**Kick-off: sample robot for titration**

Contract and works laboratories titrate all day, and their staff spend much of it changing beakers. They want a bench machine that works through a loaded batch alone. They will run it and repair it themselves. We plan 400 a year.

**Samples**
- At least 55 per loading, in the laboratories' own 250 mL glass beakers: 61 mm diameter, 130 mm tall, 108 g empty.
- Covered until their turn comes.
- Loaded in lots that one person can carry, 5 kg at most when full. The machine must recognise each lot by itself.

**Work**
- Four samples measured at once.
- Handling rated for 1 kg.
- Any sample uncovered and delivered to its measuring place within one minute.
- Each measuring place takes a stirrer and two electrodes 125 mm long, all with size 14 tapers (ISO 383), and rinsing nozzles with size 9 tapers. It must measure from 80 mL upward.
- Electrodes must not stand dry during a beaker change.
- A 250 mL beaker emptied within a minute.

**Place and supply**
- Bench space 1,600 by 650 mm, under a shelf at 900 mm.
- No more than 75 kg with empty beakers.
- 100 to 240 V through an IEC C14 inlet; 200 W on average while working. Network by RJ45.

**Safety and upkeep**
- IEC 61010-1 applies.
- Nothing held or raised may fall when power fails.
- The operator must be able to stop all motors even if the software hangs.
- Acids, bases and solvents will be spilt. A full beaker tipped over must drain away from live parts.
- A laboratory technician must be able to change any pump, or the drive electronics of any measuring place, in 20 minutes with hand tools.

Processes and suppliers are open.

# The design

**What the brief loads**

A full beaker with its lid weighs about 0.38 kg, so the 1 kg rating governs. Held 760 mm from a column, 1 kg gives 9.81 × 0.76 = 7.5 N m. With the arm's own weight (estimated at 2.5 kg) the tipping moment is about 15 N m. The other load cases are a spilt beaker and a power cut in mid-move.

**1. Sixty-three beakers in a 650 mm depth**

Nine beakers at 80 mm pitch make a rack 277 mm square. Full, it weighs 9 × 0.38 + 0.9 = 4.3 kg; a rack of sixteen would pass 5 kg. Four base bays of 280 by 560 mm give eight cells, seven for racks and one for the column. The fifth bay holds the stations.

A turntable 650 mm across holds only 51 beakers in four rings at this pitch. A gantry would reach every seat, but its long guides would lie open beside the samples and its bridge would cross the loading area.

**2. An arm that reaches every seat**

Two 380 mm links reach 760 mm; the farthest beaker is √(640² + 360²) = 734 mm away. Round beakers need no wrist. The lift sits in the column, because a 210 mm lift at the gripper would add mass at full reach. Its stroke serves beaker rims at 242 mm and the upper lid places at 383 mm.

Aluminium profiles form the links. With 1 kg at full reach they bend about 0.6 mm; joint play adds to that and is to be tested.

**3. Torque and force, axis by axis**

Both arm joints start together over 0.4 s, with the arm straight and 1 kg held.

- **Turn:** about 1.0 kg m² × 2.6 rad/s² + 0.41 × 3.9 = 4.2 N m, against 5 N m rated. A 1.0 N m stepper drives through two belt stages, 4 × 5 = 20 to 1, which leave the shaft hollow for cables. Two bearings 61 mm apart carry 15 / 0.061 = 246 N each from tipping. At the peak torque of 8 N m the belt pulls 140 N before pretension, 45 mm above the upper one, and adds 140 × 106 / 61 = 243 N there. Each is rated at 6.1 kN.
- **Lift:** 3.5 kg × 9.81 = 34 N, against 60 N rated. The two guide blocks are 58 mm apart and see 15 / 0.058 = 260 N each, against 4.61 kN.
- **Elbow:** 0.41 × 2.6 + 0.2 × 3.9 = 1.85 N m, against 2 N m rated. The hollow motor and reducer give 0.17 × 20 = 3.4 N m before losses. Forearm and payload tip the elbow with about 5.5 N m, so its two bearings, 11 mm apart, see 5.5 / 0.011 = 500 N each, against 5.4 kN.
- **Gripper:** 40 N a jaw puts 23 N on each of four silicone tips. Holding 1 kg needs a friction of 9.81 / 92 = 0.11. The tips close on 47 to 76 mm, so they take both the beaker and its 67 mm lid.

Absolute rings on turn and elbow spare a homing sweep over the samples.

**4. Nothing falls without power**

Lift, gripper and station heads run on single-start screws. The Tr12 × 3 and Tr8 × 2 threads have a lead angle of 5.2°, so they hold while friction stays above 0.09. Grease can take the lift's acetal nut below that, and 34 N would then turn its screw with up to 34 × 3 / (2 × π) = 16 N mm. The lift's motor therefore has a spring-applied brake of 250 N mm, which closes without power. The brake takes 40 mm of the column's height and leaves a stroke of 210 mm, with which the finger tips still reach 17 mm below a beaker's rim. A ball screw would need a brake on each axis. Station motors can also be switched off at rest, which saves power.

**5. Leads through an elbow that turns 328°**

Leads run straight up the axis would take the whole swing as twist, in a joint under 80 mm high. Instead, three 1 mm leads are bonded into a ribbon and wound as a flat spiral under the motor. A spool on the forearm's cable tube winds it in and out.

**6. Changing beakers under a full head**

With the head raised, 33 mm is free between the beaker's rim and the electrodes' tips, but gripper and forearm stand at least 63 mm above the rim. So a slide brings the beaker out by 88 mm. It has two seats: while the front beaker is changed, a rinsing beaker in the rear seat stands under the head and keeps the electrodes wet.

Lowered, the head holds a 125 mm electrode 11 mm above the beaker's floor. In 80 mL (31 mm deep) it dips 20 mm. For this the sockets lie in wells 8 mm deep, 18 mm from the head's middle, and reach into the beaker; level with the head's top they would leave a dip of 12 mm. Four pins park the four lids.

**7. Spills**

The bay tops drain to their sides, where a polypropylene channel under each joint falls to a hose spout at the back. A steel hood covers the supply and main board. Each station foot is a pan with its own drain.

Solvents can attack PC-ABS, so covers and rack decks are moulded in flame-retardant PBT-GF30. Strong bases attack PBT and the shields' copolyester: splash tests must show that both last, or another plastic be chosen before release. The moulds allow for the shrinkage of PBT-GF30; an estimated scatter of 0.1% is left. It moves the shells' outer screws by 251 × 0.001 = 0.25 mm, and their 5.8 mm holes leave 0.4 mm. Between a deck and its shell it can add up to 2 × 120 × 0.001 = 0.24 mm, and the deck's holes leave 0.3 mm. PBT without glass, at an estimated 0.3%, would move the shells' screws by 0.75 mm.

**8. Frame mass**

The rails and cross members hold 2.0 dm³ of metal. In steel they would add 10.5 kg and take the machine to 78.5 kg, so they are aluminium.

**Making, at 400 a year**

- **Moulded:** bay shells (2,000 a year), racks (2,800), lids (25,200), caps, feet and heads. They need draft and even walls. PP for racks, lids, heads, slides and spill channels, flame-retardant PBT-GF30 for covers and rack decks, plain PBT-GF30 for the feet of stations and pump towers.
- **Extruded, sawn and drilled:** rails, spine, links and towers, with constant sections. Spine and towers have screw ports in the profile.
- **Laser cut, some bent:** tray, frames, panels, covers and hatches.
- **Turned or milled:** bearing seats, arm joints, jaws and runners, with few set-ups.
- **Bought:** motors, reducer, belts, bearings, guides, screws, pumps, stirrers, cable chains and the 24 V, 13.4 A supply.

**Cables and hoses**

One main board feeds eight drive boards with 24 V and CAN. One bus cable passes the hollow shaft to the column's board, from which the arm's leads hang in a clamped loop at the lift. Stirrer leads run in chains. Rinsing hoses join the pumps' Luer ports on site.

**Assembly**

1. Frame, electronics tray and hood.
2. Turn drive, spill channels, shells, the middle one drilled for the emergency button, then rack decks and pedestal.
3. Column with its lift; then the arm, whose leads are threaded before the elbow's floor closes.
4. Stations, with their heads and stirrers, built aside and held by six screws each; then their drive boards and chains.
5. Pump towers, built aside and held in the same way; then the rear pumps and lid trays.
6. Racks, beakers and lids.

**Service**

Two screws free a station's hatch, which brings out its drive board. Two long screws free a pump. In front, the upper one also needs the lid holder off, by two screws, and the lower one the lid tray, by one.

**Check against the brief**

- 55 samples: met, 63, each under its own lid.
- Four at once: met, four stations, each with its own head, slide and drive board.
- 5 kg a lot: met, 4.3 kg; a tag and reader identify each rack (reading to be tested).
- 1 kg handling: to be tested at full reach for ramps, sag and play. By calculation the elbow needs 1.85 of its 2 N m before friction.
- One minute to deliver: to be tested. Four swings of at most 4.5 s, eight lift strokes of 2.8 s and four grips of 1.1 s, each with 0.4 s more for its ramps, make about 51 s. Raising the station's head and drawing in the slide can add 150 / 25 + 88 / 50 = 8 s, which would leave 1 s of the minute. The controller therefore raises the head while the arm sets the beaker down and lifts off: 51 + 88 / 50 = 53 s, if it clears the gripper, which is to be worked out for each station.
- Tapers: met, three sockets of size 14 and three of size 9 in each head. 80 mL: to be tested, as a dip of 20 mm may not cover every electrode's diaphragm; the buyer must be asked what depth they need. Below 30 mL the electrode is dry.
- Wet electrodes: met while the rinsing beaker is kept filled, but for up to 6 + 1.8 + 6 = 14 s in the air each time the slide moves.
- Emptying: 250 mL at the pump's rated 300 mL/min takes 50 s; to be tested with the hoses and suction tips fitted on site.
- Bench space: met by the standing parts, 1,439 by 588 mm with the emergency button and 775 mm high with heads raised. The controller refuses any move that would take the arm past the base's edges; without that limit, with the turn at its end and the forearm pointing straight back, it reaches about 550 mm behind the base. To be tested.
- 75 kg: met, 68 kg.
- 200 W average: to be tested, as the estimate, with the lift's brake held open, is 7.3 A × 24 V / 0.9 = 195 W and leaves little; above 200 W, fewer pumps must run at once. It is exceeded for seconds while all station drives move.
- Inlet and network: met, C14 and RJ45 at the pedestal's back, and a supply for 100 to 240 V.
- Power failure: to be tested with greased screws. The lift's brake holds the arm even if its nut slips; the gripper and the station heads rely on their threads. If one slips, its motor needs a brake too.
- Stopping: the power key clears a motor-power latch without the controller. Should the controller's limits fail, the arm can reach about 380 mm out over the front, where people load, so a red latching emergency button in the middle of the front clears the same latch. To be tested. It doesn't protect a hand under the arm, where the lift can press the 4 mm finger pins down with over 150 N. The model has no guard yet; IEC 61010-1 asks for one or for far less force, so this is not met yet.
- Spills, the rest of IEC 61010-1 and the 20-minute repairs: to be tested. The first mouldings of the covers and rack decks are to be measured for warp and scatter.

Known weak spot, still open: the polypropylene rack floors creep, and lids may stand an estimated 2 mm out of place after a long batch. Between two lids a finger tip has at worst only (13 − 7) / 2 = 3 mm on each side, so the floors must be made stiffer, for instance in PP-GF30.

design.py (build123d, millimetres) builds the pieces and their assembly, and ends with product, the parts list, where each made piece names the folder of its shop programs. Its other words: bodies: what moves as one, the first standing still; joins: how the copies of a body hold; joints: a tree, each at 0 in the pose drawn; loops: pins that close a linkage; couples: gears, screws, belts and cables; cables: drawn only; order: each copy with the way it comes from, and how far; show: about six seconds of the product at work; yearly: how many are made in a year; spec: the ratings, loads, sizes and flows of such a product; drives: what moves each axis; tools: tool points with their payload; tolerances: datums, sizes and fits that matter, by piece. Part 1 of 6:

FILE: design.py
"""Sample robot for titration: five base bays, seven racks, an arm on a turning column, four stations and two pump towers."""
import math
from functools import cache

from build123d import *


# Heights that end in _Z are measured from the bench.
# Shop sizes
PITCH = {2.5: 0.45, 3: 0.5, 4: 0.7, 5: 0.8, 6: 1, 8: 1.25}  # ISO 261 coarse threads
CLEAR = {2.5: 2.9, 3: 3.4, 4: 4.5, 5: 5.5}  # ISO 273 clearance holes
SINK = 2.24  # ISO 10642 head, in diameters
PILOT, PILOT_CLEAR = 2.8, 3.9  # holes for 3.5 mm tapping screws
CLINCH = {3: 4.2, 4: 5.4}  # holes for self-clinching nuts and standoffs
CLINCH_H, BUSH_D = 8, 12  # board standoff; cable bush
DRAFT, FINE_DRAFT, SHUT_OFF, LEAD_IN = 1, 0.6, 3, 0.5
PRESS, BEARING_FIT = 0.02, 0.01  # interference of pins and bushes, and of bearing rings
GLUE_GAP, TONGUE_FIT, FLAT = 0.05, 0.15, 0.5  # play of a glued seat; bond line of a plug in a link, on each side; depth of a shaft's flat
DOWEL, ACCESS_D = 4, 5.5  # locating pins; holes for a driver's blade

# Base
BAY, BAYS, DEPTH = 280, 5, 560
SHELL_LOW_Z, SHELL_TOP_Z, DECK_Z = 3, 90, 95
SHELL_W, SHELL_D, SHELL_R, SHELL_WALL = 279.6, 561, 15, 3
RECESS, RECESS_HALF = 4, 262  # the set-back of the side walls
APRON_Z = 62  # lower edge of the side walls
CHANNEL_W, CHANNEL_HALF, CHANNEL_WALL, CHANNEL_FALL, CHANNEL_PEG = 21, 257, 1.8, 3, 6  # it catches what runs into a joint of the bays
CHANNEL_X, SPOUT_AT, SPOUT_END = [BAY * i for i in range(1, BAYS)], (-29, 22.2), 284  # the spout comes out at the back, for a 10 mm silicone hose
WINDOW_X, WINDOW_Y, FIX_X = 109, 127, 120  # hatch in each cell, and the screws beside it
GUTTER, HATCH_RIM = 2, 2.5  # the shell's top lies this far under the rims of its hatches, and drains to the spill channels at its sides
SHELL_RIB, SHELL_RIB_Z = 2.2, 66  # ribs under the shell's top lead the racks' weight to the screw wells
FOOT_D, FOOT_H, FOOT_Y = 20, 8, 246
CROSS_W, CROSS_T, CROSS_L, CROSS_END = 40, 6, 518, 30
RAIL, RAIL_L, RAIL_Y, RAIL_WALL, RAIL_FLANGE = 30, 1380, 220, 3, 6
CROSS_TOP_Z = FOOT_H + CROSS_T
RAIL_TOP_Z = CROSS_TOP_Z + RAIL
CROSS_X = [CROSS_END, *CHANNEL_X, BAY * BAYS - CROSS_END]
COVER_X, COVER_Y, COVER_LEG = 15, 150, 2.5  # the end cover's screws and foot
TRAY_L, TRAY_W, TRAY_T, TRAY_Y, TRAY_X = 590, 380, 2, 120, 3 * BAY
TRAY_SCREWS = [(x, y) for x in (-BAY, 0, BAY) for y in (-TRAY_Y, TRAY_Y)]
SUPPLY, SUPPLY_AT, STRAP_X, SUPPLY_Y, STRAP_Y = (215, 115, 30), (140, 110), 75, 25, 66
SUPPLY_HOLES, STRAP_HOLES = ([(x, y) for x in (-STRAP_X, STRAP_X) for y in (-half, half)] for half in (SUPPLY_Y, STRAP_Y))
TRAY_DRAINS = [(x, y) for x in (24 - BAY, -24, 24, BAY - 24) for y in (-125, 0, 125)]  # beside the joints of the bays
HOOD_X, HOOD_L, HOOD_FOOT_L, HOOD_H, HOOD_T = 3.5 * BAY, 244, 200, 18, 1.5  # over the supply and the main board
MAIN_BOARD, MAIN_AT, MAIN_HOLES = (170, 100), (130, -80), [(x, y) for x in (-80, 80) for y in (-45, 45)] + [(-5, -31)]
DRIVE_BOARD, DRIVE_HOLES, TURN_BOARD_AT = (110, 58), [(-50, 0), (50, 0)], (-140, -100)
BOARD_T, PLUG_H = 1.6, 7
DRIVE_PLUGS = {"bus": (-34, -22), "motor 1": (-30, 22), "motor 2": (-2, 22), "motor 3": (24, 22), "sensor": (31, -22), "encoder": (44, -22)}
MAIN_PLUGS = {"supply": (-78, 28), "network": (-74, -4), "arm": (-52, -42), "turn": (-34, -42), "key": (44, -42), "stop": (58, -42),
              **{f"reader {k + 1}": (15 * k - 16, -42) if k < 4 else (15 * k - 46, -33) for k in range(7)},
              **{f"module {k + 1}": (70, 14 * k - 35) for k in range(6)}}
SUPPLY_POLES = (2.54, -2.54)  # plus and minus, from the middle of the main board's terminal block
NETWORK_PEGS = [(-75.9, -9.7), (-75.9, 1.7)]  # of the RJ45 socket
STRIP_X, STRIP_W = 600, 31  # button strip
EMERGENCY_UP, EMERGENCY_D, EMERGENCY_LABEL = 57, 22, (50, 0.5)  # the emergency button: its height on the shell's front, its neck, and the yellow ring behind it
DECK, DECK_T = 277, 2.5
PEG_AT, PEG_D, PEG_TIP, PEG_H = 125.5, 18.4, 10, 10  # cones that lead the rack to its seat
PEGS, KEY_AT = [(-PEG_AT, -PEG_AT), (-PEG_AT, PEG_AT), (PEG_AT, -PEG_AT)], (PEG_AT, PEG_AT)  # the rack's key fills the fourth corner, so it seats one way only
DECK_SLOTS_X = (-100, -47, 47)  # slots in the rim, for a prising blade and the button strip's tail

# Racks
RACK, RACK_R, RACK_WALL, RACK_RECESS, RACK_RECESS_HALF = 277, 15, 2.5, 3, 112
BAND_H, RACK_H, LEDGE_H, LEDGE_IN = 17, 85, 80, 117.5  # above the deck
GRID, BEAKER_HOLE, CORNER = 80, 65, 124
SEATS = [(GRID * i, GRID * j) for j in (-1, 0, 1) for i in (-1, 0, 1)]
CORNERS = [(CORNER, -CORNER), (-CORNER, CORNER)]
POST_H, RACK_RIB_LOW = 74, 1  # the ribs under the floor end just above the deck
HANDLE_W, HANDLE_H, HANDLE_BAR, HANDLE_FRONT, HANDLE_SIDE, HANDLE_AT = 9, 39, 12, 121, 105, (-131, -134)
HANDLE_OPENING = (24, 43, HANDLE_H - HANDLE_BAR)
HANDLE_SCREWS = [(HANDLE_FRONT - 15, HANDLE_W / 2), (HANDLE_W / 2, HANDLE_SIDE - 17)]
CLIP_W, CLIP_H, CLIP_TOP, CLIP_T, CLIP_PRESS = 30, 44, 83, 1.4, 0.4  # the blade is moulded past the wall, so it presses
TAG_D, TAG_LOW, COLLAR_H = 25, 4.5, 30
BEAKER_D, BEAKER_H, GLASS = 61, 130, 1.8
LID_D, LID_H, SEAL_T, SPIGOT_D = 67, 12, 3, 56.6
SEAL_D, SEAL_BORE = 65, 55.4  # stretched 2% on the spigot

# Column turn: all inside the pedestal
COLUMN_X, COLUMN_Y = 2.5 * BAY, 1.5 * BAY
PLATE_T, PLATE_W, PLATE_SCREW_X = 10, 200, 80
PLATE_TOP_Z = RAIL_TOP_Z + PLATE_T
HOUSING_D, HOUSING_H, HOUSING_SPIGOT, HOUSING_SCREW_R, SPIGOT_H = 96, 62, 72, 42, 3  # a spigot at each end centres the column plate and the drive plate
TURN_BEARING, SMALL_BEARING, SCREW_BEARING, ELBOW_BEARING = (50, 65, 7), (12, 28, 8), (8, 16, 5), (45, 58, 7)
DRIVE_Z, DRIVE_T = PLATE_TOP_Z + HOUSING_H, 6
SHAFT_LOW_Z, FLANGE_Z, FLANGE_D, SHAFT_BORE, RELIEF = 38, 170, 84, 38, (47.7, 11.5, 14.5)
BELT_PITCH, BELT_LAND, BELT_BACK = 3, 0.38, 0.8  # HTD 3M
MOTOR_TEETH, COUNTER_TEETH, PINION_TEETH, WHEEL_TEETH = 16, 64, 24, 120
FIRST_CENTRES, SECOND_CENTRES = 71.3, 90.2  # for belts of 90 and 140 teeth
FIRST_Z, SECOND_Z, FIRST_W, SECOND_W = 121, 143, 9, 15
COUNTER_AT, TURN_MOTOR_AT = (0, -SECOND_CENTRES), (FIRST_CENTRES, -SECOND_CENTRES)
COUNTER_D, COUNTER_H, COUNTER_SCREWS, COUNTER_HUB, TAKE_UP = 50, 36, [(-19.5, 0), (19.5, 0)], 20, 2
STOP_R, STOP_ANGLE, STOP_H, STOP_PIN, STOP_PIN_AT, STOP_PIN_Z = 52, 150, 10, (8, 40), (0, 49), 127  # the stops meet 2 degrees past the range
WHEEL_SCREWS, TURN_RING, TURN_LEAD_AT = [(-35, 0), (35, 0)], (53, 68, 4), (-8, -56)
READ_GAP, READ_H, READ_SCREW, RING_LIFT = 0.3, 5, 9.5, 0.5  # read heads: air gap, height, their screws from the ring, and the ring above their seat
TURN_RING_Z, TURN_READ_SCREWS = DRIVE_Z + DRIVE_T + RING_LIFT, [(TURN_RING[1] / 2 + READ_SCREW, y) for y in (-6, 6)]
DRIVE_FRONT, HATCH_X, HATCH_Y, HATCH_H, HATCH_SCREWS = -123, (-42, 112), -135, 70, [(x, DRIVE_Z + DRIVE_T / 2) for x in (-10, 80)]
NEMA17, NEMA23 = (42.3, 31, 22), (56.4, 47.14, 38.1)  # side, hole square, pilot
PANEL_Y, PANEL_W, PANEL_TOP_Z, INLET_AT, NETWORK_AT, EARTH_AT = 121, 150, 170, (-25, 125), (30, 125), (-62, 125)
INLET_SCREWS = [(-20, 0), (20, 0)]
TABLE_SCREWS = [(-30, 16), (-30, -16), (0, -34), (30, -16)]  # clear of the lift motor

# Column and lift
PEDESTAL_Z, HUMP_Z = 179, 222
TABLE_D, TABLE_LOW_Z, TABLE_Z, TABLE_HOLES = 190, 182, 192, [(-45, -62), (45, -62)]
COLUMN_W, COLUMN_FRONT, COLUMN_BACK, COLUMN_WALL, COLUMN_TOP_Z, CAP_Z = 144, -46, 51, 2.5, 569, 577
CAP_SCREWS = [(-41, 7), (41, 7)]
MAST_W, MAST_FRONT, MAST_BACK = 31, -69, -50  # the white strip
MAST_GROOVE = (6, 4)  # the head plate's tongue steadies the strip's top in it
TAB_SCREWS, SLOT_Z = [(-60, 208), (-60, 536)], (260.5, 514.5)
SPINE_W, SPINE_FRONT, SPINE_TOP_Z = 44, -6, 563
SPINE_BACK = COLUMN_BACK - COLUMN_WALL
SPINE_PORTS = [(x, y) for x in (-16, 16) for y in (0, 42)]
SPINE_PINS, SPINE_WALL = [(0, -2.5), (0, 45)], 7  # reamed with the turntable
SHELL_SCREWS, SPINE_BOARD_AT, SPINE_EXITS = [(0, 260), (0, 520)], (17, 470), [(24, 390), (16, 308)]
GUIDE_Z, GUIDE_L, GUIDE_H = 211, 351, 16  # size 15 miniature rail
GUIDE_SCREWS_Z = [GUIDE_Z + 15.5 + 40 * i for i in range(9)]
CARRIAGE_Z, CARRIAGE_H, CARRIAGE_W, CARRIAGE_T, BLOCKS_Z = 440, 100, 33, 12, (461, 519)
CARRIAGE_BACK = SPINE_FRONT - GUIDE_H
BLOCK_SCREWS = [(x, z + dz) for z in BLOCKS_Z for x in (-12.5, 12.5) for dz in (-10, 10)]
LIFT_AT, LIFT_LEAD, LIFT_MOTOR_Z, LIFT_MOTOR_L, LIFT_POSTS = (46, 24), 3, 292, 96, [(33, -6), (59, -6)]  # the motor's length includes its brake
NUT_Z, NUT_H, NUT_SCREWS_X, NUT_SCREW_R, LIFT_SENSOR_AT = 513, 14, (38, 54), 12, (46, -8)
LIFT_RANGE, HEAD_CABLE_AT = (-188, 22), (-45, -14)
SENSOR_GAP = 2  # at the end of the range; an axis that overruns meets its stop before its home sensor
LOOP_FIXED, LOOP_MOVING, CLAMP_EYE = (10, 400), (CARRIAGE_BACK - CARRIAGE_T / 2, 519), (7, 4)  # clamps at both ends of the arm's cable loop

# Arm: s runs from the elbow's axis along each link
LINK, FOLD, ELBOW_LIMIT = 380, 20, 164
ROOT_Z, ROOT_W, ROOT_FRONT, ROOT_TONGUE, ROOT_PIN_L = 451, 44, -88, 60, 45
ROOT_SCREWS, ROOT_PINS = ([(CARRIAGE_BACK - CARRIAGE_T / 2, z) for z in levels] for levels in ((465, 476.5), (456, 485.5)))  # two spring pins pass right through, and are driven out from either side
ARM_W, ARM_LOW_Z, ARM_TOP_Z, ARM_RISE, ARM_VOID, ARM_START = 40, 454, 490, 6, (34, 463, 487), 50
ARM_SCREWS, ARM_ROOT_SCREWS = [(57, 481), (87, 481)], [(LINK + ROOT_FRONT - s, 481) for s in (8, 52)]
DRUM_D, PIVOT_Z, HEAD_LOW_Z, HEAD_TOP_Z, DRUM_TOP_Z = 72, 485, 491.5, 517, 528
PIVOT_D, PIVOT_SCREW_R, REDUCER_D, REDUCER_SCREW_R, ELBOW_RATIO = 69, 29, 37, 15, 20
ELBOW_BEARINGS_Z, ELBOW_PLATE_Z, ELBOW_STOP_R, ELBOW_FLOOR_SCREWS = (492.5, 503.5), 514.5, 32, [(0, -32), (0, 32)]
ELBOW_STOP_ANGLE, ELBOW_PIN = 22, (3, 10)
ELBOW_SEAL_T = 1  # it narrows the gap between the drums, and never touches the upper one
ELBOW_RING, ELBOW_RING_Z = (ELBOW_BEARING[0], 54, 4), ELBOW_BEARINGS_Z[0] + ELBOW_BEARING[2]
ELBOW_READ_SCREWS, CLIP_GROOVE = [(ELBOW_RING[1] / 2 + READ_SCREW, 0)], (43.8, 1.6)
ELBOW_SHAFT, ELBOW_BORE, GUARD_D, GUARD_WALL, GUARD_LOW_Z = 10, 8, 7, 0.5, 459.5  # the leads run in a tube, clear of the rotor
SPIRAL_ROOM_D, ARM_WAY_HALF = 56, 6  # the room under the elbow's motor, and the way into it from the upper arm
SPIRAL_R, SPIRAL_ANGLE, SPIRAL_TURNS = 26.5, 55, 2  # the forearm's leads lie there as a flat spiral: its outer end, and its whole turns with the arm folded
SPOOL_D, SPOOL_H, SPOOL_LOW_Z, SPOOL_FIT = 22, 8, 455, 0.06  # it takes the spiral's inner end, and is pressed on the tube
SPOOL_RUN, SPOOL_BEND, SPOOL_EXIT_R = 3, 3.5, 7  # its groove runs out from the bore, turns back, and opens onto the rim
RIBBON, SLEEVE_WALL, SLEEVE_L, SLEEVE_AT = (1, 3), 1, 6, 19  # three leads on edge; a sleeve clamps each end of the spiral
RIBBON_GROOVE, GROOVE_NOSE = (2.6, 5), 0.8  # the grooves are narrower than the sleeves, and squeeze them onto the leads
FLEX_T, CLAMP_RING = 0.3, (25, 2.5)  # the plate that drives the forearm, and the ring that clamps its middle
RIM_SCREW_R, OUTPUT_SCREW_R, CAP_SCREW_AT, NOSE = 32, 9, (58, 520), 68
FORE_W, FORE_LOW_Z, FORE_TOP_Z, FORE_WALL, FORE_START, FORE_END, INSET_END = 24, 492, 510, 2.5, 73, 419, 117
INSET_SCREW, FORE_SCREWS, TIP_SCREWS = (86, 502), [(80, 502), (109, 502)], [(353, 497.5), (410, 497.5)]
HAND_W, HAND_START, HAND_LOW_Z, HAND_FLOOR_T = 40, 278, 456, 3
HAND_WALLS, HAND_ROOF, GRIP_Z, GRIP_ROD_Y, FORK_UP = ((343, 351), (409, 415)), 28, 468, 12, 8.5
GRIP_RODS, GRIP_BUSH = [(y, z) for z in (0, FORK_UP) for y in (-GRIP_ROD_Y, GRIP_ROD_Y)], (5.5, 4.05, 6)  # two rods guide the jaws, two more keep them from rolling
BUSH_CLOSURE = 2 * PRESS  # a jaw's bush is this much larger, outside and in its bore, until it is pressed in
JAW_HALF, JAW_GUIDE, JAW_ARM, GRIP_MOTOR_L = 16, 38, 8, 52  # each jaw has a long guide on one rod
HAND_SCREWS = [(347, -12), (347, 12), (412, 0)]
JAW_AT, JAW_T, JAW_LOW_Z, CRANK_T, GRIP_RANGE, GRIP_LEAD = 17, 10, 452.5, 6, (-11.5, 5.5), 1
GRIP_NUT_D, GRIP_NUT_FLANGE = 10, (13, 1.5)
FINGERS, CRANK_SCREWS, FINGER_L, FINGER_D = [(15.5, -17), (15.5, 17)], [(0, -6), (0, 6)], 35.5, 4

# Stations and pump towers: u runs along the base from the titration head's axis
MODULE_X, MODULE_PITCH = 4.5 * BAY, DEPTH / 6
MODULE_Y = [MODULE_PITCH * (k + 0.5) for k in range(6)]
MODULE_HALF, MODULE_W, MODULE_Z, TOWER_TOP_Z = 138, 46, 107, 578
MODULE_SCREWS = [(u, side * y) for u, y in ((-126, 22), (31, 41), (133.5, 31)) for side in (-1, 1)]  # four of them stand round the tower
MODULE_PEGS, PEG_FIT = [(-128, 0), (131, 0)], 0.15
TOWER_FRONT, TOWER_BACK, TOWER_WALL, NOTCH_U, NOTCH_Z = 36, 129, 2.5, 58, 188
TOWER_PORTS = [(u, y) for u in (62.5, 133) for y in (-42, 42)]
CABLE_Y, PLUG_WAY, SOCKET_U, SOCKET = 40.5, ((69, 93), (37, 42.8)), 102, (10, 4.4, 10)  # a slot that passes a motor's plug, and the bus socket
CAP_TABS = [(y, TOWER_TOP_Z - 5) for y in (-33.5, 33.5)]
MODULE_TOP_T, PAN_DEEP, RUNWAYS = 3.5, 1.5, [(-135, -64), (-56, 20), (36, 50)]
SUMP_U, SUMP_HALF, SUMP_DEEP, SUMP_WALL = (-36, 113), 30, 7.5, 2.2  # under the slide
DRAIN_AT, DRAIN_D, DRAIN_BORE, DRAIN_L = (-20, 6.3), 11, 8, 14  # for a 10 mm silicone hose
FRAME_W, FRAME_T, ROD_Y, ROD_D, AXIS_LEAD, SENSOR_AT = 64, 2, 26, 6, 2, (9.5, -27)  # screw axes
SLIDE_SPAN, SLIDE_WEB, SLIDE_MOTOR_U, SLIDE_RUNNER, RUNNER_BACK = 130, 23, -30, (70, 96), 12.5
SLIDE_AXIS_Z = DECK_Z - FRAME_T - SLIDE_WEB
SLIDE_FRAME_SCREWS = [(u, y) for u in (-10, 55) for y in (-17, 17)]
SLIDE_SCREWS_U, SLIDE_LOW_Z, SLIDE_TOP_Z, SLIDE_HALF, SEAT_PITCH, SEAT_DEEP = (77, 89), 109.6, 128, 35.4, 88, 10
NECK_HALF, NECK_UP = 5, 3  # the runner's neck stands up between two cheeks of the slide, and keys it
HEAD_SPAN, HEAD_WEB, HEAD_MOTOR_Z, HEAD_RUNNER_Z, HEAD_RANGE = 213, 42, 478, (380, 431), (-116, 34)  # at the bottom the head's rim is level with the beaker's
SENSOR_L = 22
SLIDE_SENSOR = SLIDE_RUNNER[0] - SEAT_PITCH - SLIDE_MOTOR_U - SENSOR_GAP - SENSOR_L  # the sensors' tails, from their motors' faces
HEAD_SENSOR = HEAD_MOTOR_Z - HEAD_RUNNER_Z[1] - HEAD_RANGE[1] - SENSOR_GAP - SENSOR_L
HEAD_AXIS_U = TOWER_BACK - TOWER_WALL - FRAME_T - HEAD_WEB
HEAD_FRAME_SCREWS, HEAD_BOARD_Z = [(y, z) for y in (-20, 20) for z in (285, 455)], 370
BOARD_WAY, WEB_HALF, BACK_HATCH, BACK_HATCH_SCREWS = (62, 116), 42, (72, 142, 1.5), [(0, HEAD_BOARD_Z + z) for z in (-65, 65)]  # the board comes out at the back, on its hatch
LINER_SCREWS, LINER_TOP_Z, LINER_T, LINER_HALF, TOWER_CABLE_AT = [(-20, 225), (20, 225)], 259.2, 1, 38.2, (16, 518)
COVER_U, COVER_T, COVER_HALF, COVER_HOLES = 57, 1.5, 31.5, [(-28.5, 270), (28.5, 270)]  # the fixed wall in front of the head's lift
COVER_SCREWS, PAD, PAD_H, BEAKER_WAY = [(-17, -27), (-17, 27)], (7.6, 9.6), 4, 35
LIFT_PLATE_U, LIFT_PLATE_W, LIFT_PLATE_Z = 53, 62, (340, 580)
PLATE_POSTS, PLATE_POST = [(y, z) for y in (-9, 9) for z in (388, 423)], (5, 10)  # tapped studs, welded to the plate's back in a jig before it is painted
HOLDER_D, HOLDER_Z, HOLDER_LEDGE_Z, HEAD_Z, SHIELD_LOW_Z = 90, (355, 378), 360, 380, 278
HOLDER_SCREWS = [(0, 385), (-22, 350), (22, 350)]
SHIELD_D, SHIELD_WALL, HEAD_RIM_Z, RING_WALL = 82, 1.6, 364, 2
HOLDER_WAIST = (HOLDER_LEDGE_Z + HEAD_RIM_Z) / 2 + 1 - HOLDER_Z[1]  # the holder's bore is narrowest between the two bayonets
LUG_HALF, LUG_T, LUG_PLAY, CATCH_HALF, UNLOCK, DETENT = 8, 2, 0.2, 13, 25, 0.35  # bayonets of head and shield; half widths and the turn are degrees
HEAD_LUGS, SHIELD_LUGS, RESTS = ([first + 120 * k for k in range(3)] for first in (60, 5, 95))
ADAPTER_D, ADAPTER_FOOT, ADAPTER_H, ADAPTER_COLLAR = 70.8, 65.8, 50, 33
HEAD_TAPERS = [(14.5, 15), (9, 11), (6.9, 5)]  # ISO 383 tapers 14 and 9, and the suction tip's hole
SOCKET_Z, SOCKET_WELL = HEAD_Z - 8, (19, 1.8)  # wells let the sockets down into the beaker: their bore and wall
SOCKET_R, NOZZLE_R, STIRRER_TOP_Z = 18, 29, SOCKET_Z + 145
STIRRER_TIP_Z = SOCKET_Z - 125  # the long shaft, which reaches as deep as a standard electrode; the short one ends inside the shield
NOZZLE_TIP, JET_LEAN = (3.4, 3), 42  # the tip stands off the axis, so that it drips inside the beaker's rim
CHAIN_W, CHAIN_H, CHAIN_PITCH, CHAIN_BEND, CHAIN_START = 46, 19, 20, 24, (138.7, 566)  # the first pin lies behind the tower
CHAIN_LINKS, CHAIN_BOW, CHAIN_ROLLING = 20, 10.5, range(4, 15)  # the bow's middle and the links that roll through it, by pins
CHAIN_FRONT_SCREWS, CHAIN_BACK_SCREWS = [(-12, 570), (12, 570)], [(-12, 550), (12, 550)]
PUMP_PANEL_U, PUMPS_FRONT_Z, PUMPS_BACK_Z, MOUNT_T = 38, (206, 362), (284, 440), 11
PUMP_SCREWS, PUMP_BOARD_Z, PUMP_L, PUMP_SEAT, MOUNT_W, MOUNT_LOW = [(-8, 28), (8, 28)], 520, 39, 5, 72, -23
TUBE_R, TUBE_D, TUBE_BORE, TUBE_LEVEL = 16.5, 8, 4.8, 22  # the pump's tube, size 25
ROLLER_D, ROLLER_GAP = 9, 2.8  # the rollers pinch the tube shut against its track
HOLDER_TOP_Z, LID_HOLDER_T, LID_PIN_U, LID_HOLDER_SCREWS = 383, 2, -66, [(-24, 317), (24, 317)]
LID_TRAY_Z, LID_TRAY_U, LID_TRAY_SCREW, LID_TRAY_T = 225, (-120, -18), [(-33, 0)], 2.2
LID_TRAY_PEGS, INSERT = [(-70, -24), (-70, 24)], (4, 5)  # the tray stands on two pegs, and its screw goes into a brass insert
LOW_PIN_U = -108  # the second place for a lid, out from under the first

ADD, CUT, KEEP = Mode.ADD, Mode.SUBTRACT, Mode.INTERSECT
ORIGIN = [(0, 0)]
AXES = {"x": (Plane.YZ, Vector(1, 0, 0)), "y": (Plane.XZ, Vector(0, 1, 0)), "z": (Plane.XY, Vector(0, 0, 1))}


# Sketches

def ring_of(radius, count, first=0):
    return [(radius * math.cos(a), radius * math.sin(a)) for a in (math.radians(first + 360 * k / count) for k in range(count))]


def square_of(side, centre=(0, 0)):
    return [(centre[0] + i * side / 2, centre[1] + j * side / 2) for i in (-1, 1) for j in (-1, 1)]


def shifted(spots, a, b):
    return [(p + a, q + b) for p, q in spots]


def outline(corners):
    """A polygon; a third number rounds that corner."""
    points = [c[:2] for c in corners]
    turning = sum(a[0] * b[1] - a[1] * b[0] for a, b in zip(points, points[1:] + points[:1]))
    with BuildSketch() as sketch:
        Polygon(*(points if turning > 0 else points[::-1]), align=None)
        for a, b, radius in (c for c in corners if len(c) > 2 and c[2]):
            fillet(sketch.vertices().sort_by_distance((a, b, 0))[0], radius)
    return sketch.sketch


def mirrored(half):
    """The corners of an outline that is symmetric about its first axis."""
    return half + [(c[0], -c[1], *c[2:]) for c in half[::-1]]


def rect(a, b, radius=0):
    return outline([(a[0], b[0], radius), (a[1], b[0], radius), (a[1], b[1], radius), (a[0], b[1], radius)])


def both(half):
    return -half, half


def disc(d, centre=(0, 0)):
    with BuildSketch() as sketch:
        with Locations(centre):
            Circle(d / 2)
    return sketch.sketch


def slots(d, travel, spots, angle=0):
    """Slots that let each spot move by travel either way."""
    with BuildSketch() as sketch:
        with Locations(*spots):
            SlotCenterToCenter(2 * travel, d, rotation=angle)
    return sketch.sketch


def sector(inner, outer, start, end):
    """A piece of a ring between two radii and two angles."""
    wedge = outline([(0, 0), *(ring_of(2 * outer, 1, angle)[0] for angle in (start, end))])
    return (disc(2 * outer) - disc(2 * inner)) & wedge


def inset(plan, by):
    return Face(plan.faces()[0].outer_wire().offset_2d(-by, Kind.INTERSECTION)) if abs(by) > 1e-9 else plan.faces()[0]


def bent(path, thickness, radius):
    """The section of a bent sheet from the corners of its middle line."""
    points, sides = [Vector(*p) for p in path], ([], [])
    ways = [(b - a).normalized() for a, b in zip(points, points[1:])]
    for k, point in enumerate(points):
        before, after = ways[max(k - 1, 0)], ways[min(k, len(ways) - 1)]
        across = Vector(0, 0, 1).cross(before + after) / (1 + before.dot(after)) * thickness / 2
        turn = before.cross(after).Z
        for side, way in zip(sides, (1, -1)):
            corner = point + across * way
            side.append((corner.X, corner.Y, 0 if abs(turn) < 1e-9 else radius + thickness * (turn * way < 0)))
    return outline(sides[0] + sides[1][::-1])


# Features

def laid(plan, axis, level):
    plane, way = AXES[axis]
    return Pos(way * level) * (plane * plan)


def prism(plan, start, end, axis="z", mode=ADD):
    return extrude(laid(plan, axis, start), amount=abs(end - start), dir=AXES[axis][1] * math.copysign(1, end - start), mode=mode)


def block(x, y, z, radius=0, mode=ADD):
    return prism(rect(x, y, radius), *z, mode=mode)


def drafted(plan, start, end, wall=0, draft=DRAFT, mode=ADD):
    """The plan, less the wall, narrowing from start to end; a negative draft widens it."""
    lean = abs(end - start) * math.tan(math.radians(draft))
    return loft([laid(inset(plan, wall), "z", start), laid(inset(plan, wall + lean), "z", end)], ruled=True, mode=mode)


def tub(plan, height, wall, top=None, draft=DRAFT):
    """A shell that is open below."""
    drafted(plan, 0, height, draft=draft)
    drafted(plan, 0, height - (top or wall), wall, draft, CUT)


def facing(spots, level, axis="z", way=1):
    """Places whose z points along the axis, or against it."""
    plane, along = AXES[axis]
    return [Plane(plane.from_local_coords((a, b, 0)) + along * level, plane.x_dir, along * way).location for a, b in spots]


def turned(profile, spots=ORIGIN, level=0, axis="z", way=1, mode=ADD):
    """A profile of (radius, height) revolved at each spot."""
    solid = Solid.revolve((Plane.XZ * outline(profile)).faces()[0], 360, Axis.Z)
    add([solid.moved(place) for place in facing(spots, level, axis, way)], mode=mode)


def rod(d, start, end, spots=ORIGIN, axis="z", mode=ADD, draft=0, bore=0):
    length = abs(end - start)
    far = d / 2 - length * math.tan(math.radians(draft))
    turned([(bore / 2, 0), (d / 2, 0), (far, length), (bore / 2, length)], spots, start, axis, math.copysign(1, end - start), mode)


def hole(d, start, end, spots=ORIGIN, axis="z", sink=0, counter=None, draft=0):
    """A hole from the face at start; sink: the mouth of a 90 degree cone; counter: (diameter, depth)."""
    length = abs(end - start)
    mouth = [(sink / 2, 0), (d / 2, (sink - d) / 2)] if sink else [(counter[0] / 2, 0), (counter[0] / 2, counter[1]), (d / 2, counter[1])] if counter else [(d / 2, 0)]
    turned([(0, 0), *mouth, (d / 2 - length * math.tan(math.radians(draft)), length), (0, length)], spots, start, axis, math.copysign(1, end - start), CUT)


def sunk(size, start, end, spots, axis="z"):
    hole(CLEAR[size], start, end, spots, axis, sink=SINK * size)


def blind(d, start, end, spots, axis="z"):
    """A hole that ends in the drill's point."""
    length = abs(end - start)
    turned([(0, 0), (d / 2, 0), (d / 2, length), (0, length + 0.3 * d)], spots, start, axis, math.copysign(1, end - start), CUT)


def tapped(size, start, end, spots=ORIGIN, axis="z"):
    """A blind thread, with the tap drill two pitches deeper."""
    length, core = abs(end - start), (size - PITCH[size]) / 2
    floor = length + 2 * PITCH[size]
    turned([(0, 0), (size / 2, 0), (size / 2, length), (core, length), (core, floor), (0, floor + 0.6 * core)], spots, start, axis, math.copysign(1, end - start), CUT)


def boss(d, bore, root, tip, spots, floor):
    """A moulded boss from root to tip, cored from the tip to the floor."""
    rod(d, root, tip, spots, draft=FINE_DRAFT)
    hole(bore, tip, floor, spots, draft=FINE_DRAFT)


def cup(d, wall, top, bottom, spots, bore):
    """A screw well that hangs from the face at top."""
    rod(d + 2 * wall, top, bottom, spots, draft=DRAFT)
    hole(d, top, bottom + wall, spots, draft=DRAFT)
    hole(bore, bottom + wall, bottom, spots)


def rim(part, level):
    return part.faces().filter_by(Plane.XY).filter_by_position(Axis.Z, level - 0.01, level + 0.01).sort_by(SortBy.AREA)[-1].outer_wire().edges()


# Base

def make_frame_rail():
    with BuildPart() as rail:
        prism(rect(both(RAIL / 2), (0, RAIL), 1), *both(RAIL_L / 2), "x")
        prism(rect(both(RAIL / 2 - RAIL_WALL), (RAIL_FLANGE, RAIL - RAIL_FLANGE), 1.5), *both(RAIL_L / 2), "x", CUT)
        hole(5, 0, RAIL_FLANGE, [(x - COLUMN_X, 0) for x in CROSS_X])
        hole(5, RAIL, RAIL - RAIL_FLANGE, [(BAY * i + x, 0) for i in range(-2, 3) for x in both(FIX_X)] + [(x, 0) for x in (*both(PLATE_SCREW_X), HOOD_X - COLUMN_X)])
        hole(CHANNEL_PEG, RAIL, RAIL - RAIL_FLANGE, [(x - COLUMN_X, 0) for x in CHANNEL_X])
    return rail.part


def make_cross_member():
    with BuildPart() as bar:
        block(both(CROSS_W / 2), both(CROSS_L / 2), (0, CROSS_T))
        hole(CLEAR[5], 0, CROSS_T, [(0, y) for y in both(RAIL_Y)])
        hole(6, 0, CROSS_T, [(0, y) for y in both(FOOT_Y)])
        hole(4, 0, CROSS_T, [(0, y) for y in both(TRAY_Y)] + [(COVER_X - CROSS_END, y) for y in both(COVER_Y)])
    return bar.part


def make_end_cover():
    with BuildPart() as cover:
        top, leg = SHELL_TOP_Z - 0.5 - SHELL_LOW_Z, FOOT_H - SHELL_LOW_Z
        prism(outline([(0.3, 0, 0.5), (4, 0), (4, leg - COVER_LEG), (21, leg - COVER_LEG), (21, leg), (4.2, leg, 0.5), (4.2, top), (2.2, top, 0.5), (2.2, leg, 0.5), (0.3, leg, 0.5)]), *both(RECESS_HALF - 1.4), "y")
        hole(CLEAR[4], leg, leg - COVER_LEG, [(COVER_X, y) for y in both(COVER_Y)])
    return cover.part


def make_electronics_tray():
    with BuildPart() as tray:
        block(both(TRAY_L / 2), both(TRAY_W / 2), (0, TRAY_T), 8)
        hole(CLEAR[4], 0, TRAY_T, TRAY_SCREWS)
        hole(10, 0, TRAY_T, shifted(SUPPLY_HOLES, *SUPPLY_AT))
        hole(CLINCH[4], 0, TRAY_T, shifted(STRAP_HOLES, *SUPPLY_AT))
        hole(CLINCH[3], 0, TRAY_T, shifted(MAIN_HOLES, *MAIN_AT) + shifted(DRIVE_HOLES, *TURN_BOARD_AT))
        for k in range(-3, 4):  # air comes in under the supply
            block((SUPPLY_AT[0] + 18 * k - 3, SUPPLY_AT[0] + 18 * k + 3), (SUPPLY_AT[1] - 45, SUPPLY_AT[1] + 45), (0, TRAY_T), 2.5, CUT)
        prism(slots(6, 40, TRAY_DRAINS, 90), 0, TRAY_T, mode=CUT)
    return tray.part


def make_drip_hood():
    """It spans the rails over the supply and the main board, and reaches past the hatches above."""
    with BuildPart() as hood:
        foot, top, riser = HOOD_T / 2, HOOD_H - HOOD_T / 2, RAIL_Y - RAIL / 2 + 1
        side = [(riser, top), (riser, foot), (RAIL_Y + RAIL / 2, foot)]
        prism(bent([(-y, z) for y, z in side[::-1]] + side, HOOD_T, HOOD_T), *both(HOOD_L / 2), "x")
        for way in (-1, 1):  # room for the shell's screw wells
            for end in (-1, 1):
                block(sorted((end * HOOD_FOOT_L / 2, end * HOOD_L)), sorted((way * (riser - 4), way * DEPTH)), (0, HOOD_H), mode=CUT)
        hole(CLEAR[5], 0, HOOD_T, [(0, y) for y in both(RAIL_Y)])
    return hood.part


def channel_form(wall):
    """The channel's outside, less a wall: a trough that falls to the back, and a sump behind the rear rail."""
    with BuildPart() as form:
        top, rear, low = APRON_Z - 0.5 - RAIL_TOP_Z, RAIL_Y + RAIL / 2 + 1, CROSS_TOP_Z + 2 - RAIL_TOP_Z
        drafted(rect(both(CHANNEL_W / 2), both(CHANNEL_HALF), 4), top, 0, wall)
        prism(outline([(-CHANNEL_HALF, 0.5 + CHANNEL_FALL + wall), (CHANNEL_HALF, 0.5 + wall), (CHANNEL_HALF, top), (-CHANNEL_HALF, top)]), *both(CHANNEL_W), "x", KEEP)
        drafted(rect((SPOUT_AT[0] - 9.5, CHANNEL_W / 2), (rear, CHANNEL_HALF), 4), top, low + wall, wall)
    return form.part


def make_spill_channel():
    """It lies on the rails, under the side walls of two shells; z = 0 is the rails' top."""
    outside, inside = channel_form(0), channel_form(CHANNEL_WALL)
    with BuildPart() as channel:
        add(outside)
        peg, spout = CHANNEL_PEG / 2 - 0.2, above([SPOUT_AT], RAIL_TOP_Z)
        for y, half in ((-RAIL_Y, peg - 0.6), (RAIL_Y, peg)):  # a foot and a peg on each rail; the front peg has room to creep
            drafted(rect(both(8), (y - 0.8, y + 0.8)), CHANNEL_FALL + 1, 0, draft=FINE_DRAFT)
            drafted(rect(both(half), (y - 0.7, y + 0.7)), 0, -5, draft=FINE_DRAFT)
        drafted(rect(both(0.7), (RAIL_Y - peg, RAIL_Y + peg)), 1.5, -5, draft=FINE_DRAFT)
        rod(DRAIN_D, CHANNEL_HALF - 2, SPOUT_END, spout, "y", draft=FINE_DRAFT)
        add(inside, mode=CUT)
        hole(DRAIN_BORE + 0.4, SPOUT_END, CHANNEL_HALF - 4, spout, "y", draft=FINE_DRAFT)
    return channel.part


def make_supply_strap():
    """The supply comes out upward on two of these."""
    with BuildPart() as strap:
        block(both(10), both(STRAP_Y + 7), (0, TRAY_T), 4)
        hole(CLEAR[4], 0, TRAY_T, [(0, y) for y in both(SUPPLY_Y) + both(STRAP_Y)])
    return strap.part


def recessed(half_w, half_d, radius, recess, half_length):
    """A rounded rectangle whose left and right sides are set back between the corners."""
    side = [(half_w, half_d, radius), (half_w, half_length), (half_w - recess, half_length)]
    return outline(mirrored([(-c[0], *c[1:]) for c in side[::-1]] + side))


def shell_plan(level, wall=0):
    by = wall + level * math.tan(math.radians(FINE_DRAFT))
    return laid(recessed(SHELL_W / 2 - by, SHELL_D / 2 - by, SHELL_R - by, RECESS, RECESS_HALF + by - wall / 3), "z", level)


def shell_arch():
    """The opening in both side walls, for the rails and cables."""
    with BuildPart() as arch:
        lean = (APRON_Z - SHELL_LOW_Z) * math.tan(math.radians(SHUT_OFF))
        prism(outline([(-RECESS_HALF + 1, 0), (RECESS_HALF - 1, 0), (RECESS_HALF - 1 - lean, APRON_Z - SHELL_LOW_Z), (-RECESS_HALF + 1 + lean, APRON_Z - SHELL_LOW_Z)]), *both(BAY), "x")
    return arch.part


def spout_door():
    """The opening in the back wall, for the spill channel's spout and its hose."""
    with BuildPart() as door:
        middle = BAY / 2 + SPOUT_AT[0]
        prism(doorway((middle - 9.5, middle + 9.5), SPOUT_AT[1] + 8 - SHELL_LOW_Z), SHELL_D / 2 - 8, SHELL_D / 2 + 8, "y")
    return door.part


@cache
def make_bay_shell():
    with BuildPart() as shell:
        top = SHELL_TOP_Z - SHELL_LOW_Z
        land, under = top - GUTTER, top - GUTTER - SHELL_WALL
        loft([shell_plan(0), shell_plan(top)], ruled=True)
        loft([shell_plan(0, SHELL_WALL), shell_plan(under, SHELL_WALL)], ruled=True, mode=CUT)
        add([shell_arch(), spout_door()], mode=CUT)
        block(both(BAY), both(CHANNEL_HALF - 7), (land, top), mode=CUT)
        block(both(SHELL_W / 2 - 9), both(SHELL_D / 2 - 4), (land, top), 8, CUT)
        for y in both(BAY / 2):
            hatch = rect(both(WINDOW_X), (y - WINDOW_Y, y + WINDOW_Y), 6)
            prism(inset(hatch, -HATCH_RIM), land, top)
            drafted(hatch, under, top, mode=CUT)
        for x in both(FIX_X):
            drafted(rect((x - SHELL_RIB / 2, x + SHELL_RIB / 2), both(RAIL_Y)), under, SHELL_RIB_Z - SHELL_LOW_Z, draft=FINE_DRAFT)
        drafted(rect(both(SHELL_W / 2 - RECESS - 2), both(SHELL_RIB / 2)), under, SHELL_RIB_Z - SHELL_LOW_Z, draft=FINE_DRAFT)
        wells, fixings = ([(x, y) for x in both(FIX_X) for y in both(half)] for half in (RAIL_Y, BAY / 2))
        cup(12, SHELL_WALL, land, RAIL_TOP_Z - SHELL_LOW_Z, wells, 5.8)  # the coarse clearance hole, for the moulding's scatter
        rod(16, land, top, wells, bore=12)
        rod(8, land, top, fixings + ORIGIN)  # the middle pad takes the sprue
        rod(8, land, top - 13, fixings, draft=FINE_DRAFT)
        hole(PILOT, top, top - 10.5, fixings, draft=FINE_DRAFT)
    return shell.part


def make_middle_shell():
    """The same moulding, drilled for the emergency button."""
    with BuildPart() as shell:
        add(make_bay_shell())
        hole(EMERGENCY_D + 0.5, -SHELL_D / 2 - 1, 8 - SHELL_D / 2, [(0, EMERGENCY_UP)], "y")
    return shell.part


def deck_slots():
    with BuildPart() as slots:
        for x in DECK_SLOTS_X:
            drafted(rect((x - 5, x + 5), (-DECK / 2 - 3, -DECK / 2 + 4)), 0, 1.5, draft=SHUT_OFF)
    return slots.part


def make_rack_deck():
    with BuildPart() as deck:
        top = DECK_Z - SHELL_TOP_Z
        tub(rect(both(DECK / 2), both(DECK / 2), RACK_R), top, DECK_T)
        for k in (-70, 70):  # ribs
            block((k - 0.75, k + 0.75), both(DECK / 2 - 1), (0, top - DECK_T))
            block(both(DECK / 2 - 1), (k - 0.75, k + 0.75), (0, top - DECK_T))
        rod(8, 0, top, [(x, 0) for x in both(FIX_X)])
        hole(PILOT_CLEAR + 0.4, top, 0, [(x, 0) for x in both(FIX_X)], draft=DRAFT)
        foot, tip = PEG_D / 2, PEG_TIP / 2
        turned([(0, 0), (foot, 0), (foot, 2), (tip, PEG_H, 1), (0, PEG_H)], PEGS, top)
        turned([(0, -DECK_T), (foot - 2.1, -DECK_T), (foot - 2.2, 1.5), (tip - 1.3, PEG_H - 2.2), (0, PEG_H - 2.2)], PEGS, top, mode=CUT)
        add(deck_slots(), mode=CUT)
    return deck.part


def make_module_plate():
    with BuildPart() as plate:
        top = DECK_Z - SHELL_TOP_Z
        block(both(DECK / 2 + 0.5), both(DEPTH / 2 - 0.5), (0, top), 6)
        hole(PILOT_CLEAR, 0, top, [(x, y) for x in both(FIX_X) for y in both(BAY / 2)])
        for k, y in enumerate(y - DEPTH / 2 for y in MODULE_Y):
            front, rear = shifted(MODULE_PEGS, 0, y)
            hole(4, 0, top, shifted(MODULE_SCREWS, 0, y))
            hole(DOWEL + 0.1, 0, top, [rear])
            prism(slots(DOWEL + 0.2, 1, [front]), 0, top, mode=CUT)
            if k % 3 < 2:  # the slide's drive hangs through
                block((-80, 110), (y - 33, y + 33), (0, top), 3, CUT)
                block((PLUG_WAY[0][0], 110), (y + 25, y + 45), (0, top), 3, CUT)
            else:
                block((SOCKET_U - 8, 110), (y - 55, y - 35), (0, top), 3, CUT)
    return plate.part


# Racks

def rack_plan():
    return recessed(RACK / 2, RACK / 2, RACK_R, RACK_RECESS, RACK_RECESS_HALF)


def rack_lean(height):
    return height * math.tan(math.radians(FINE_DRAFT))


def handle_screws():
    spots = shifted(HANDLE_SCREWS, *HANDLE_AT)
    return spots + [(-x, -y) for x, y in spots]

def make_rack_base():
    with BuildPart() as base:
        tub(rack_plan(), BAND_H, RACK_WALL, draft=FINE_DRAFT)
        drafted(rack_plan(), BAND_H, BAND_H + 2.5, RACK_WALL + 0.4)  # lip inside the body
        drafted(rack_plan(), BAND_H, BAND_H + 2.5, RACK_WALL + 2, -DRAFT, CUT)
        seat = BEAKER_D / 2 + 0.8
        turned([(seat, 0), (seat + 1.8, 0), (seat + 1.75, 3), (seat + 1.2, 3), (seat, 1)], SEATS, BAND_H)
        hole(3, BAND_H, BAND_H - RACK_WALL, [spot for centre in SEATS for spot in shifted(ring_of(20, 6), *centre)])  # drains
        for k in both(GRID / 2):  # ribs
            drafted(rect((k - 0.8, k + 0.8), both(RACK / 2 - 1.5)), BAND_H - RACK_WALL, RACK_RIB_LOW, draft=FINE_DRAFT)
            drafted(rect(both(RACK / 2 - RACK_RECESS - 1.5), (k - 0.8, k + 0.8)), BAND_H - RACK_WALL, RACK_RIB_LOW, draft=FINE_DRAFT)
        boss(7, PILOT, BAND_H - RACK_WALL, TAG_LOW + 1, ORIGIN, BAND_H - RACK_WALL)  # for the tag
        rod(12, BAND_H, POST_H, CORNERS, draft=DRAFT)
        hole(7.6, BAND_H - RACK_WALL, POST_H - 12, CORNERS, draft=DRAFT)
        hole(PILOT, POST_H, POST_H - 12, CORNERS, draft=FINE_DRAFT)
        ledge = LEDGE_H - RACK_WALL  # four more posts hang the base straight from the handles' screws
        rod(11.4, BAND_H, ledge, handle_screws(), draft=FINE_DRAFT)
        hole(8.5, BAND_H - RACK_WALL, ledge - RACK_WALL, handle_screws(), draft=FINE_DRAFT)
        hole(PILOT_CLEAR, ledge, ledge - RACK_WALL, handle_screws())
        boss(9, 6, BAND_H - RACK_WALL, 0.5, [KEY_AT], BAND_H - RACK_WALL)
    return base.part


def make_rack_body():
    with BuildPart() as body:
        top, ledge = RACK_H - BAND_H, LEDGE_H - BAND_H
        drafted(rack_plan(), 0, top, 0.1, FINE_DRAFT)
        drafted(rack_plan(), 0, ledge - RACK_WALL, RACK_WALL + 0.1, FINE_DRAFT, CUT)
        drafted(rack_plan(), top, ledge, RACK_WALL + 0.4, DRAFT, CUT)
        block(both(LEDGE_IN), both(LEDGE_IN), (ledge - RACK_WALL, ledge), 20, CUT)
        hole(14.6, ledge, ledge - RACK_WALL, CORNERS)
        hole(PILOT_CLEAR, ledge, ledge - RACK_WALL, handle_screws())
    return body.part


def make_rack_top():
    with BuildPart() as top:
        prism(inset(rack_plan(), RACK_WALL + 0.9), 0, RACK_WALL)
        rod(BEAKER_HOLE + 3.4, 0, -COLLAR_H, SEATS, draft=DRAFT)
        hole(BEAKER_HOLE, RACK_WALL, -COLLAR_H, SEATS, draft=DRAFT)
        cup(9, RACK_WALL, RACK_WALL, POST_H - LEDGE_H, CORNERS, PILOT_CLEAR)
        hole(PILOT_CLEAR, RACK_WALL, 0, handle_screws())
    return top.part


def handle_band():
    return outline([(0, 0, 20), (HANDLE_FRONT + 2, 0), (HANDLE_FRONT + 2, HANDLE_W), (HANDLE_W, HANDLE_W, 20 - HANDLE_W), (HANDLE_W, HANDLE_SIDE + 2), (0, HANDLE_SIDE + 2)])


def handle_arch(foot, knee, height):
    """What lies under both legs of a handle: each starts at foot and levels out at knee, short of its reach."""
    with BuildPart() as arch:
        for reach, axis, mode in ((HANDLE_FRONT, "y", ADD), (HANDLE_SIDE, "x", KEEP)):
            prism(outline([(-10, 0), (reach - foot, 0), (reach - knee, height, 5), (-10, height)]), -10, HANDLE_FRONT + 10, axis, mode)
    return arch.part


def make_rack_handle():
    with BuildPart() as room:  # cored from below
        drafted(handle_band(), 0, HANDLE_H, 2.2, FINE_DRAFT)
        add(handle_arch(3.6, 35.4, HANDLE_H - 2.6), mode=KEEP)
        rod(7, 0, HANDLE_H, HANDLE_SCREWS, mode=CUT, draft=-FINE_DRAFT)
    with BuildPart() as handle:
        drafted(handle_band(), 0, HANDLE_H, draft=FINE_DRAFT)
        add(handle_arch(0, 34, HANDLE_H), mode=KEEP)
        add([handle_arch(*HANDLE_OPENING), room.part], mode=CUT)
        for spot, depth in zip(HANDLE_SCREWS, (12, 14.5)):
            hole(PILOT, 0, depth, [spot], draft=FINE_DRAFT)
    return handle.part


def blade_line():
    """The inner face of the label clip's blade: it bows in to a nose, and out again to lead a label in."""
    return [(-7, 2.2, 0.8), (-28, 2.2, 20), (4 - CLIP_H, -CLIP_PRESS, 3), (-CLIP_H - 1, 0.9)]


def label_gap():
    """The room for a label, under the clip's blade."""
    with BuildPart() as gap:
        prism(outline([(-6.7, -1), *blade_line(), (-CLIP_H - 1.1, -1)]), *both(2 * CLIP_W), "y")
    return gap.part


def make_label_clip():
    """z points out of the rack's wall, x up."""
    with BuildPart() as clip:
        back = [(c[0], c[1] + CLIP_T, *c[2:]) for c in blade_line()[1:]]
        prism(outline([(0, 0), (-0.1, back[0][1], 1), *back, (-CLIP_H - 1, -1), (-7, -1), (-7, 0)]), *both(CLIP_W), "y")
        drafted(rect((-CLIP_H, 1), both(CLIP_W / 2)), -1, 4, mode=KEEP)
        add(label_gap(), mode=CUT)
    return clip.part


def make_beaker():
    with BuildPart() as beaker:
        r = BEAKER_D / 2
        turned([(0, 0), (r, 0, 2), (r, BEAKER_H), (r - GLASS, BEAKER_H), (r - GLASS, GLASS), (0, GLASS)])
    return beaker.part


def make_lid():
    with BuildPart() as lid:
        r, spigot = LID_D / 2, SPIGOT_D / 2
        hub = [(4.8, LID_H - 2.3), (4.6, -5.5), (3.4, -5.5), (3.2, LID_H - 2.2), (0, LID_H - 2.2)]  # it sits on the lid pin
        turned([(0, LID_H), (r - 0.3, LID_H - 0.6, 2), (r, 0), (r - 2, 0), (r - 2.2, LID_H - 2.6), (spigot + 0.15, LID_H - 2.6), (spigot - 0.05, -5), (spigot - 0.9, -7), (spigot - 1.7, -7),
                (spigot - 1.9, LID_H - 2.6), *hub])
    return lid.part


def make_lid_seal():
    with BuildPart() as seal:
        rod(SEAL_D, 0, SEAL_T, bore=SEAL_BORE)
    return seal.part


# Column turn

def make_column_plate():
    """Its origin lies on the column's axis."""
    with BuildPart() as plate:
        rails = [DEPTH / 2 + y - COLUMN_Y for y in both(RAIL_Y)]
        prism(outline([(-PLATE_W / 2, rails[0] - 14, 6), (PLATE_W / 2, rails[0] - 14, 6), (PLATE_W / 2, PANEL_Y + 4, 6), (-PLATE_W / 2, PANEL_Y + 4, 6)]), 0, PLATE_T)
        block((-65, 65), (rails[0] + 30, -160), (0, PLATE_T), 15, CUT)
        block((TURN_MOTOR_AT[0] - 33, PLATE_W), (TURN_MOTOR_AT[1] - 31, TURN_MOTOR_AT[1] + 31), (0, PLATE_T), 4, CUT)
        hole(HOUSING_SPIGOT, PLATE_T, 0, sink=HOUSING_SPIGOT + 2 * LEAD_IN)
        hole(CLEAR[5], PLATE_T, 0, ring_of(HOUSING_SCREW_R, 4, 45) + [(x, y) for x in both(PLATE_SCREW_X) for y in rails])
        hole(4, PLATE_T, 0, [(x, PANEL_Y - 12) for x in both(60)])
    return plate.part


def housing_profile(outside, spigot, height, low, high, bearing, waist):
    """A sleeve with a bearing seat at each end; a spigot stands low below it or high above it."""
    r, s, seat, w, c = outside / 2, spigot / 2, (bearing[1] - BEARING_FIT) / 2, bearing[2], LEAD_IN
    under = [(seat + c, -low), (s - c, -low), (s, c - low), (s, 0), (r - c, 0), (r, c)] if low else [(seat + c, 0), (r - c, 0), (r, c)]
    over = [(r, height - c), (r - c, height), (s, height), (s, height + high - c), (s - c, height + high)] if high else [(r, height - c), (r - c, height)]
    top = height + high
    return under + over + [(seat + c, top), (seat, top - c), (seat, top - w), (waist / 2, top - w), (waist / 2, w - low), (seat, w - low), (seat, c - low)]


def make_bearing_housing():
    with BuildPart() as housing:
        turned(housing_profile(HOUSING_D, HOUSING_SPIGOT - 0.04, HOUSING_H, SPIGOT_H, SPIGOT_H, TURN_BEARING, 61))
        tapped(5, 0, 12, ring_of(HOUSING_SCREW_R, 4, 45))
        tapped(5, HOUSING_H, HOUSING_H - 12, ring_of(HOUSING_SCREW_R, 4, 45))
    return housing.part


def make_hollow_shaft():
    with BuildPart() as shaft:
        seat, c, shoulder, flange, top = TURN_BEARING[0] / 2, LEAD_IN, DRIVE_Z + SPIGOT_H - SHAFT_LOW_Z, FLANGE_Z - SHAFT_LOW_Z, TABLE_LOW_Z + 1.5 - SHAFT_LOW_Z
        ring, stop, hub = TURN_RING[0] / 2, TURN_RING_Z + TURN_RING[2] - SHAFT_LOW_Z, 27.48  # seats of the encoder's ring and of the pulley
        thread = [(seat - 1, 0), (seat, 1), (seat, RELIEF[1]), (RELIEF[0] / 2, RELIEF[1]), (RELIEF[0] / 2, RELIEF[2])]  # M50 x 1.5 for the locknut
        turned([(SHAFT_BORE / 2, 0), *thread, (seat + BEARING_FIT / 2, RELIEF[2]), (seat + BEARING_FIT / 2, shoulder), (ring - c, shoulder), (ring, shoulder + c), (ring, stop), (hub, stop),
                (hub, flange), (FLANGE_D / 2 - 0.02, flange), (FLANGE_D / 2 - 0.02, top - c), (FLANGE_D / 2 - 0.02 - c, top), (SHAFT_BORE / 2, top)])
        hole(5, top, flange, TABLE_SCREWS)
        hole(CLEAR[4], top, flange, WHEEL_SCREWS, counter=(8, 4.5))
    return shaft.part
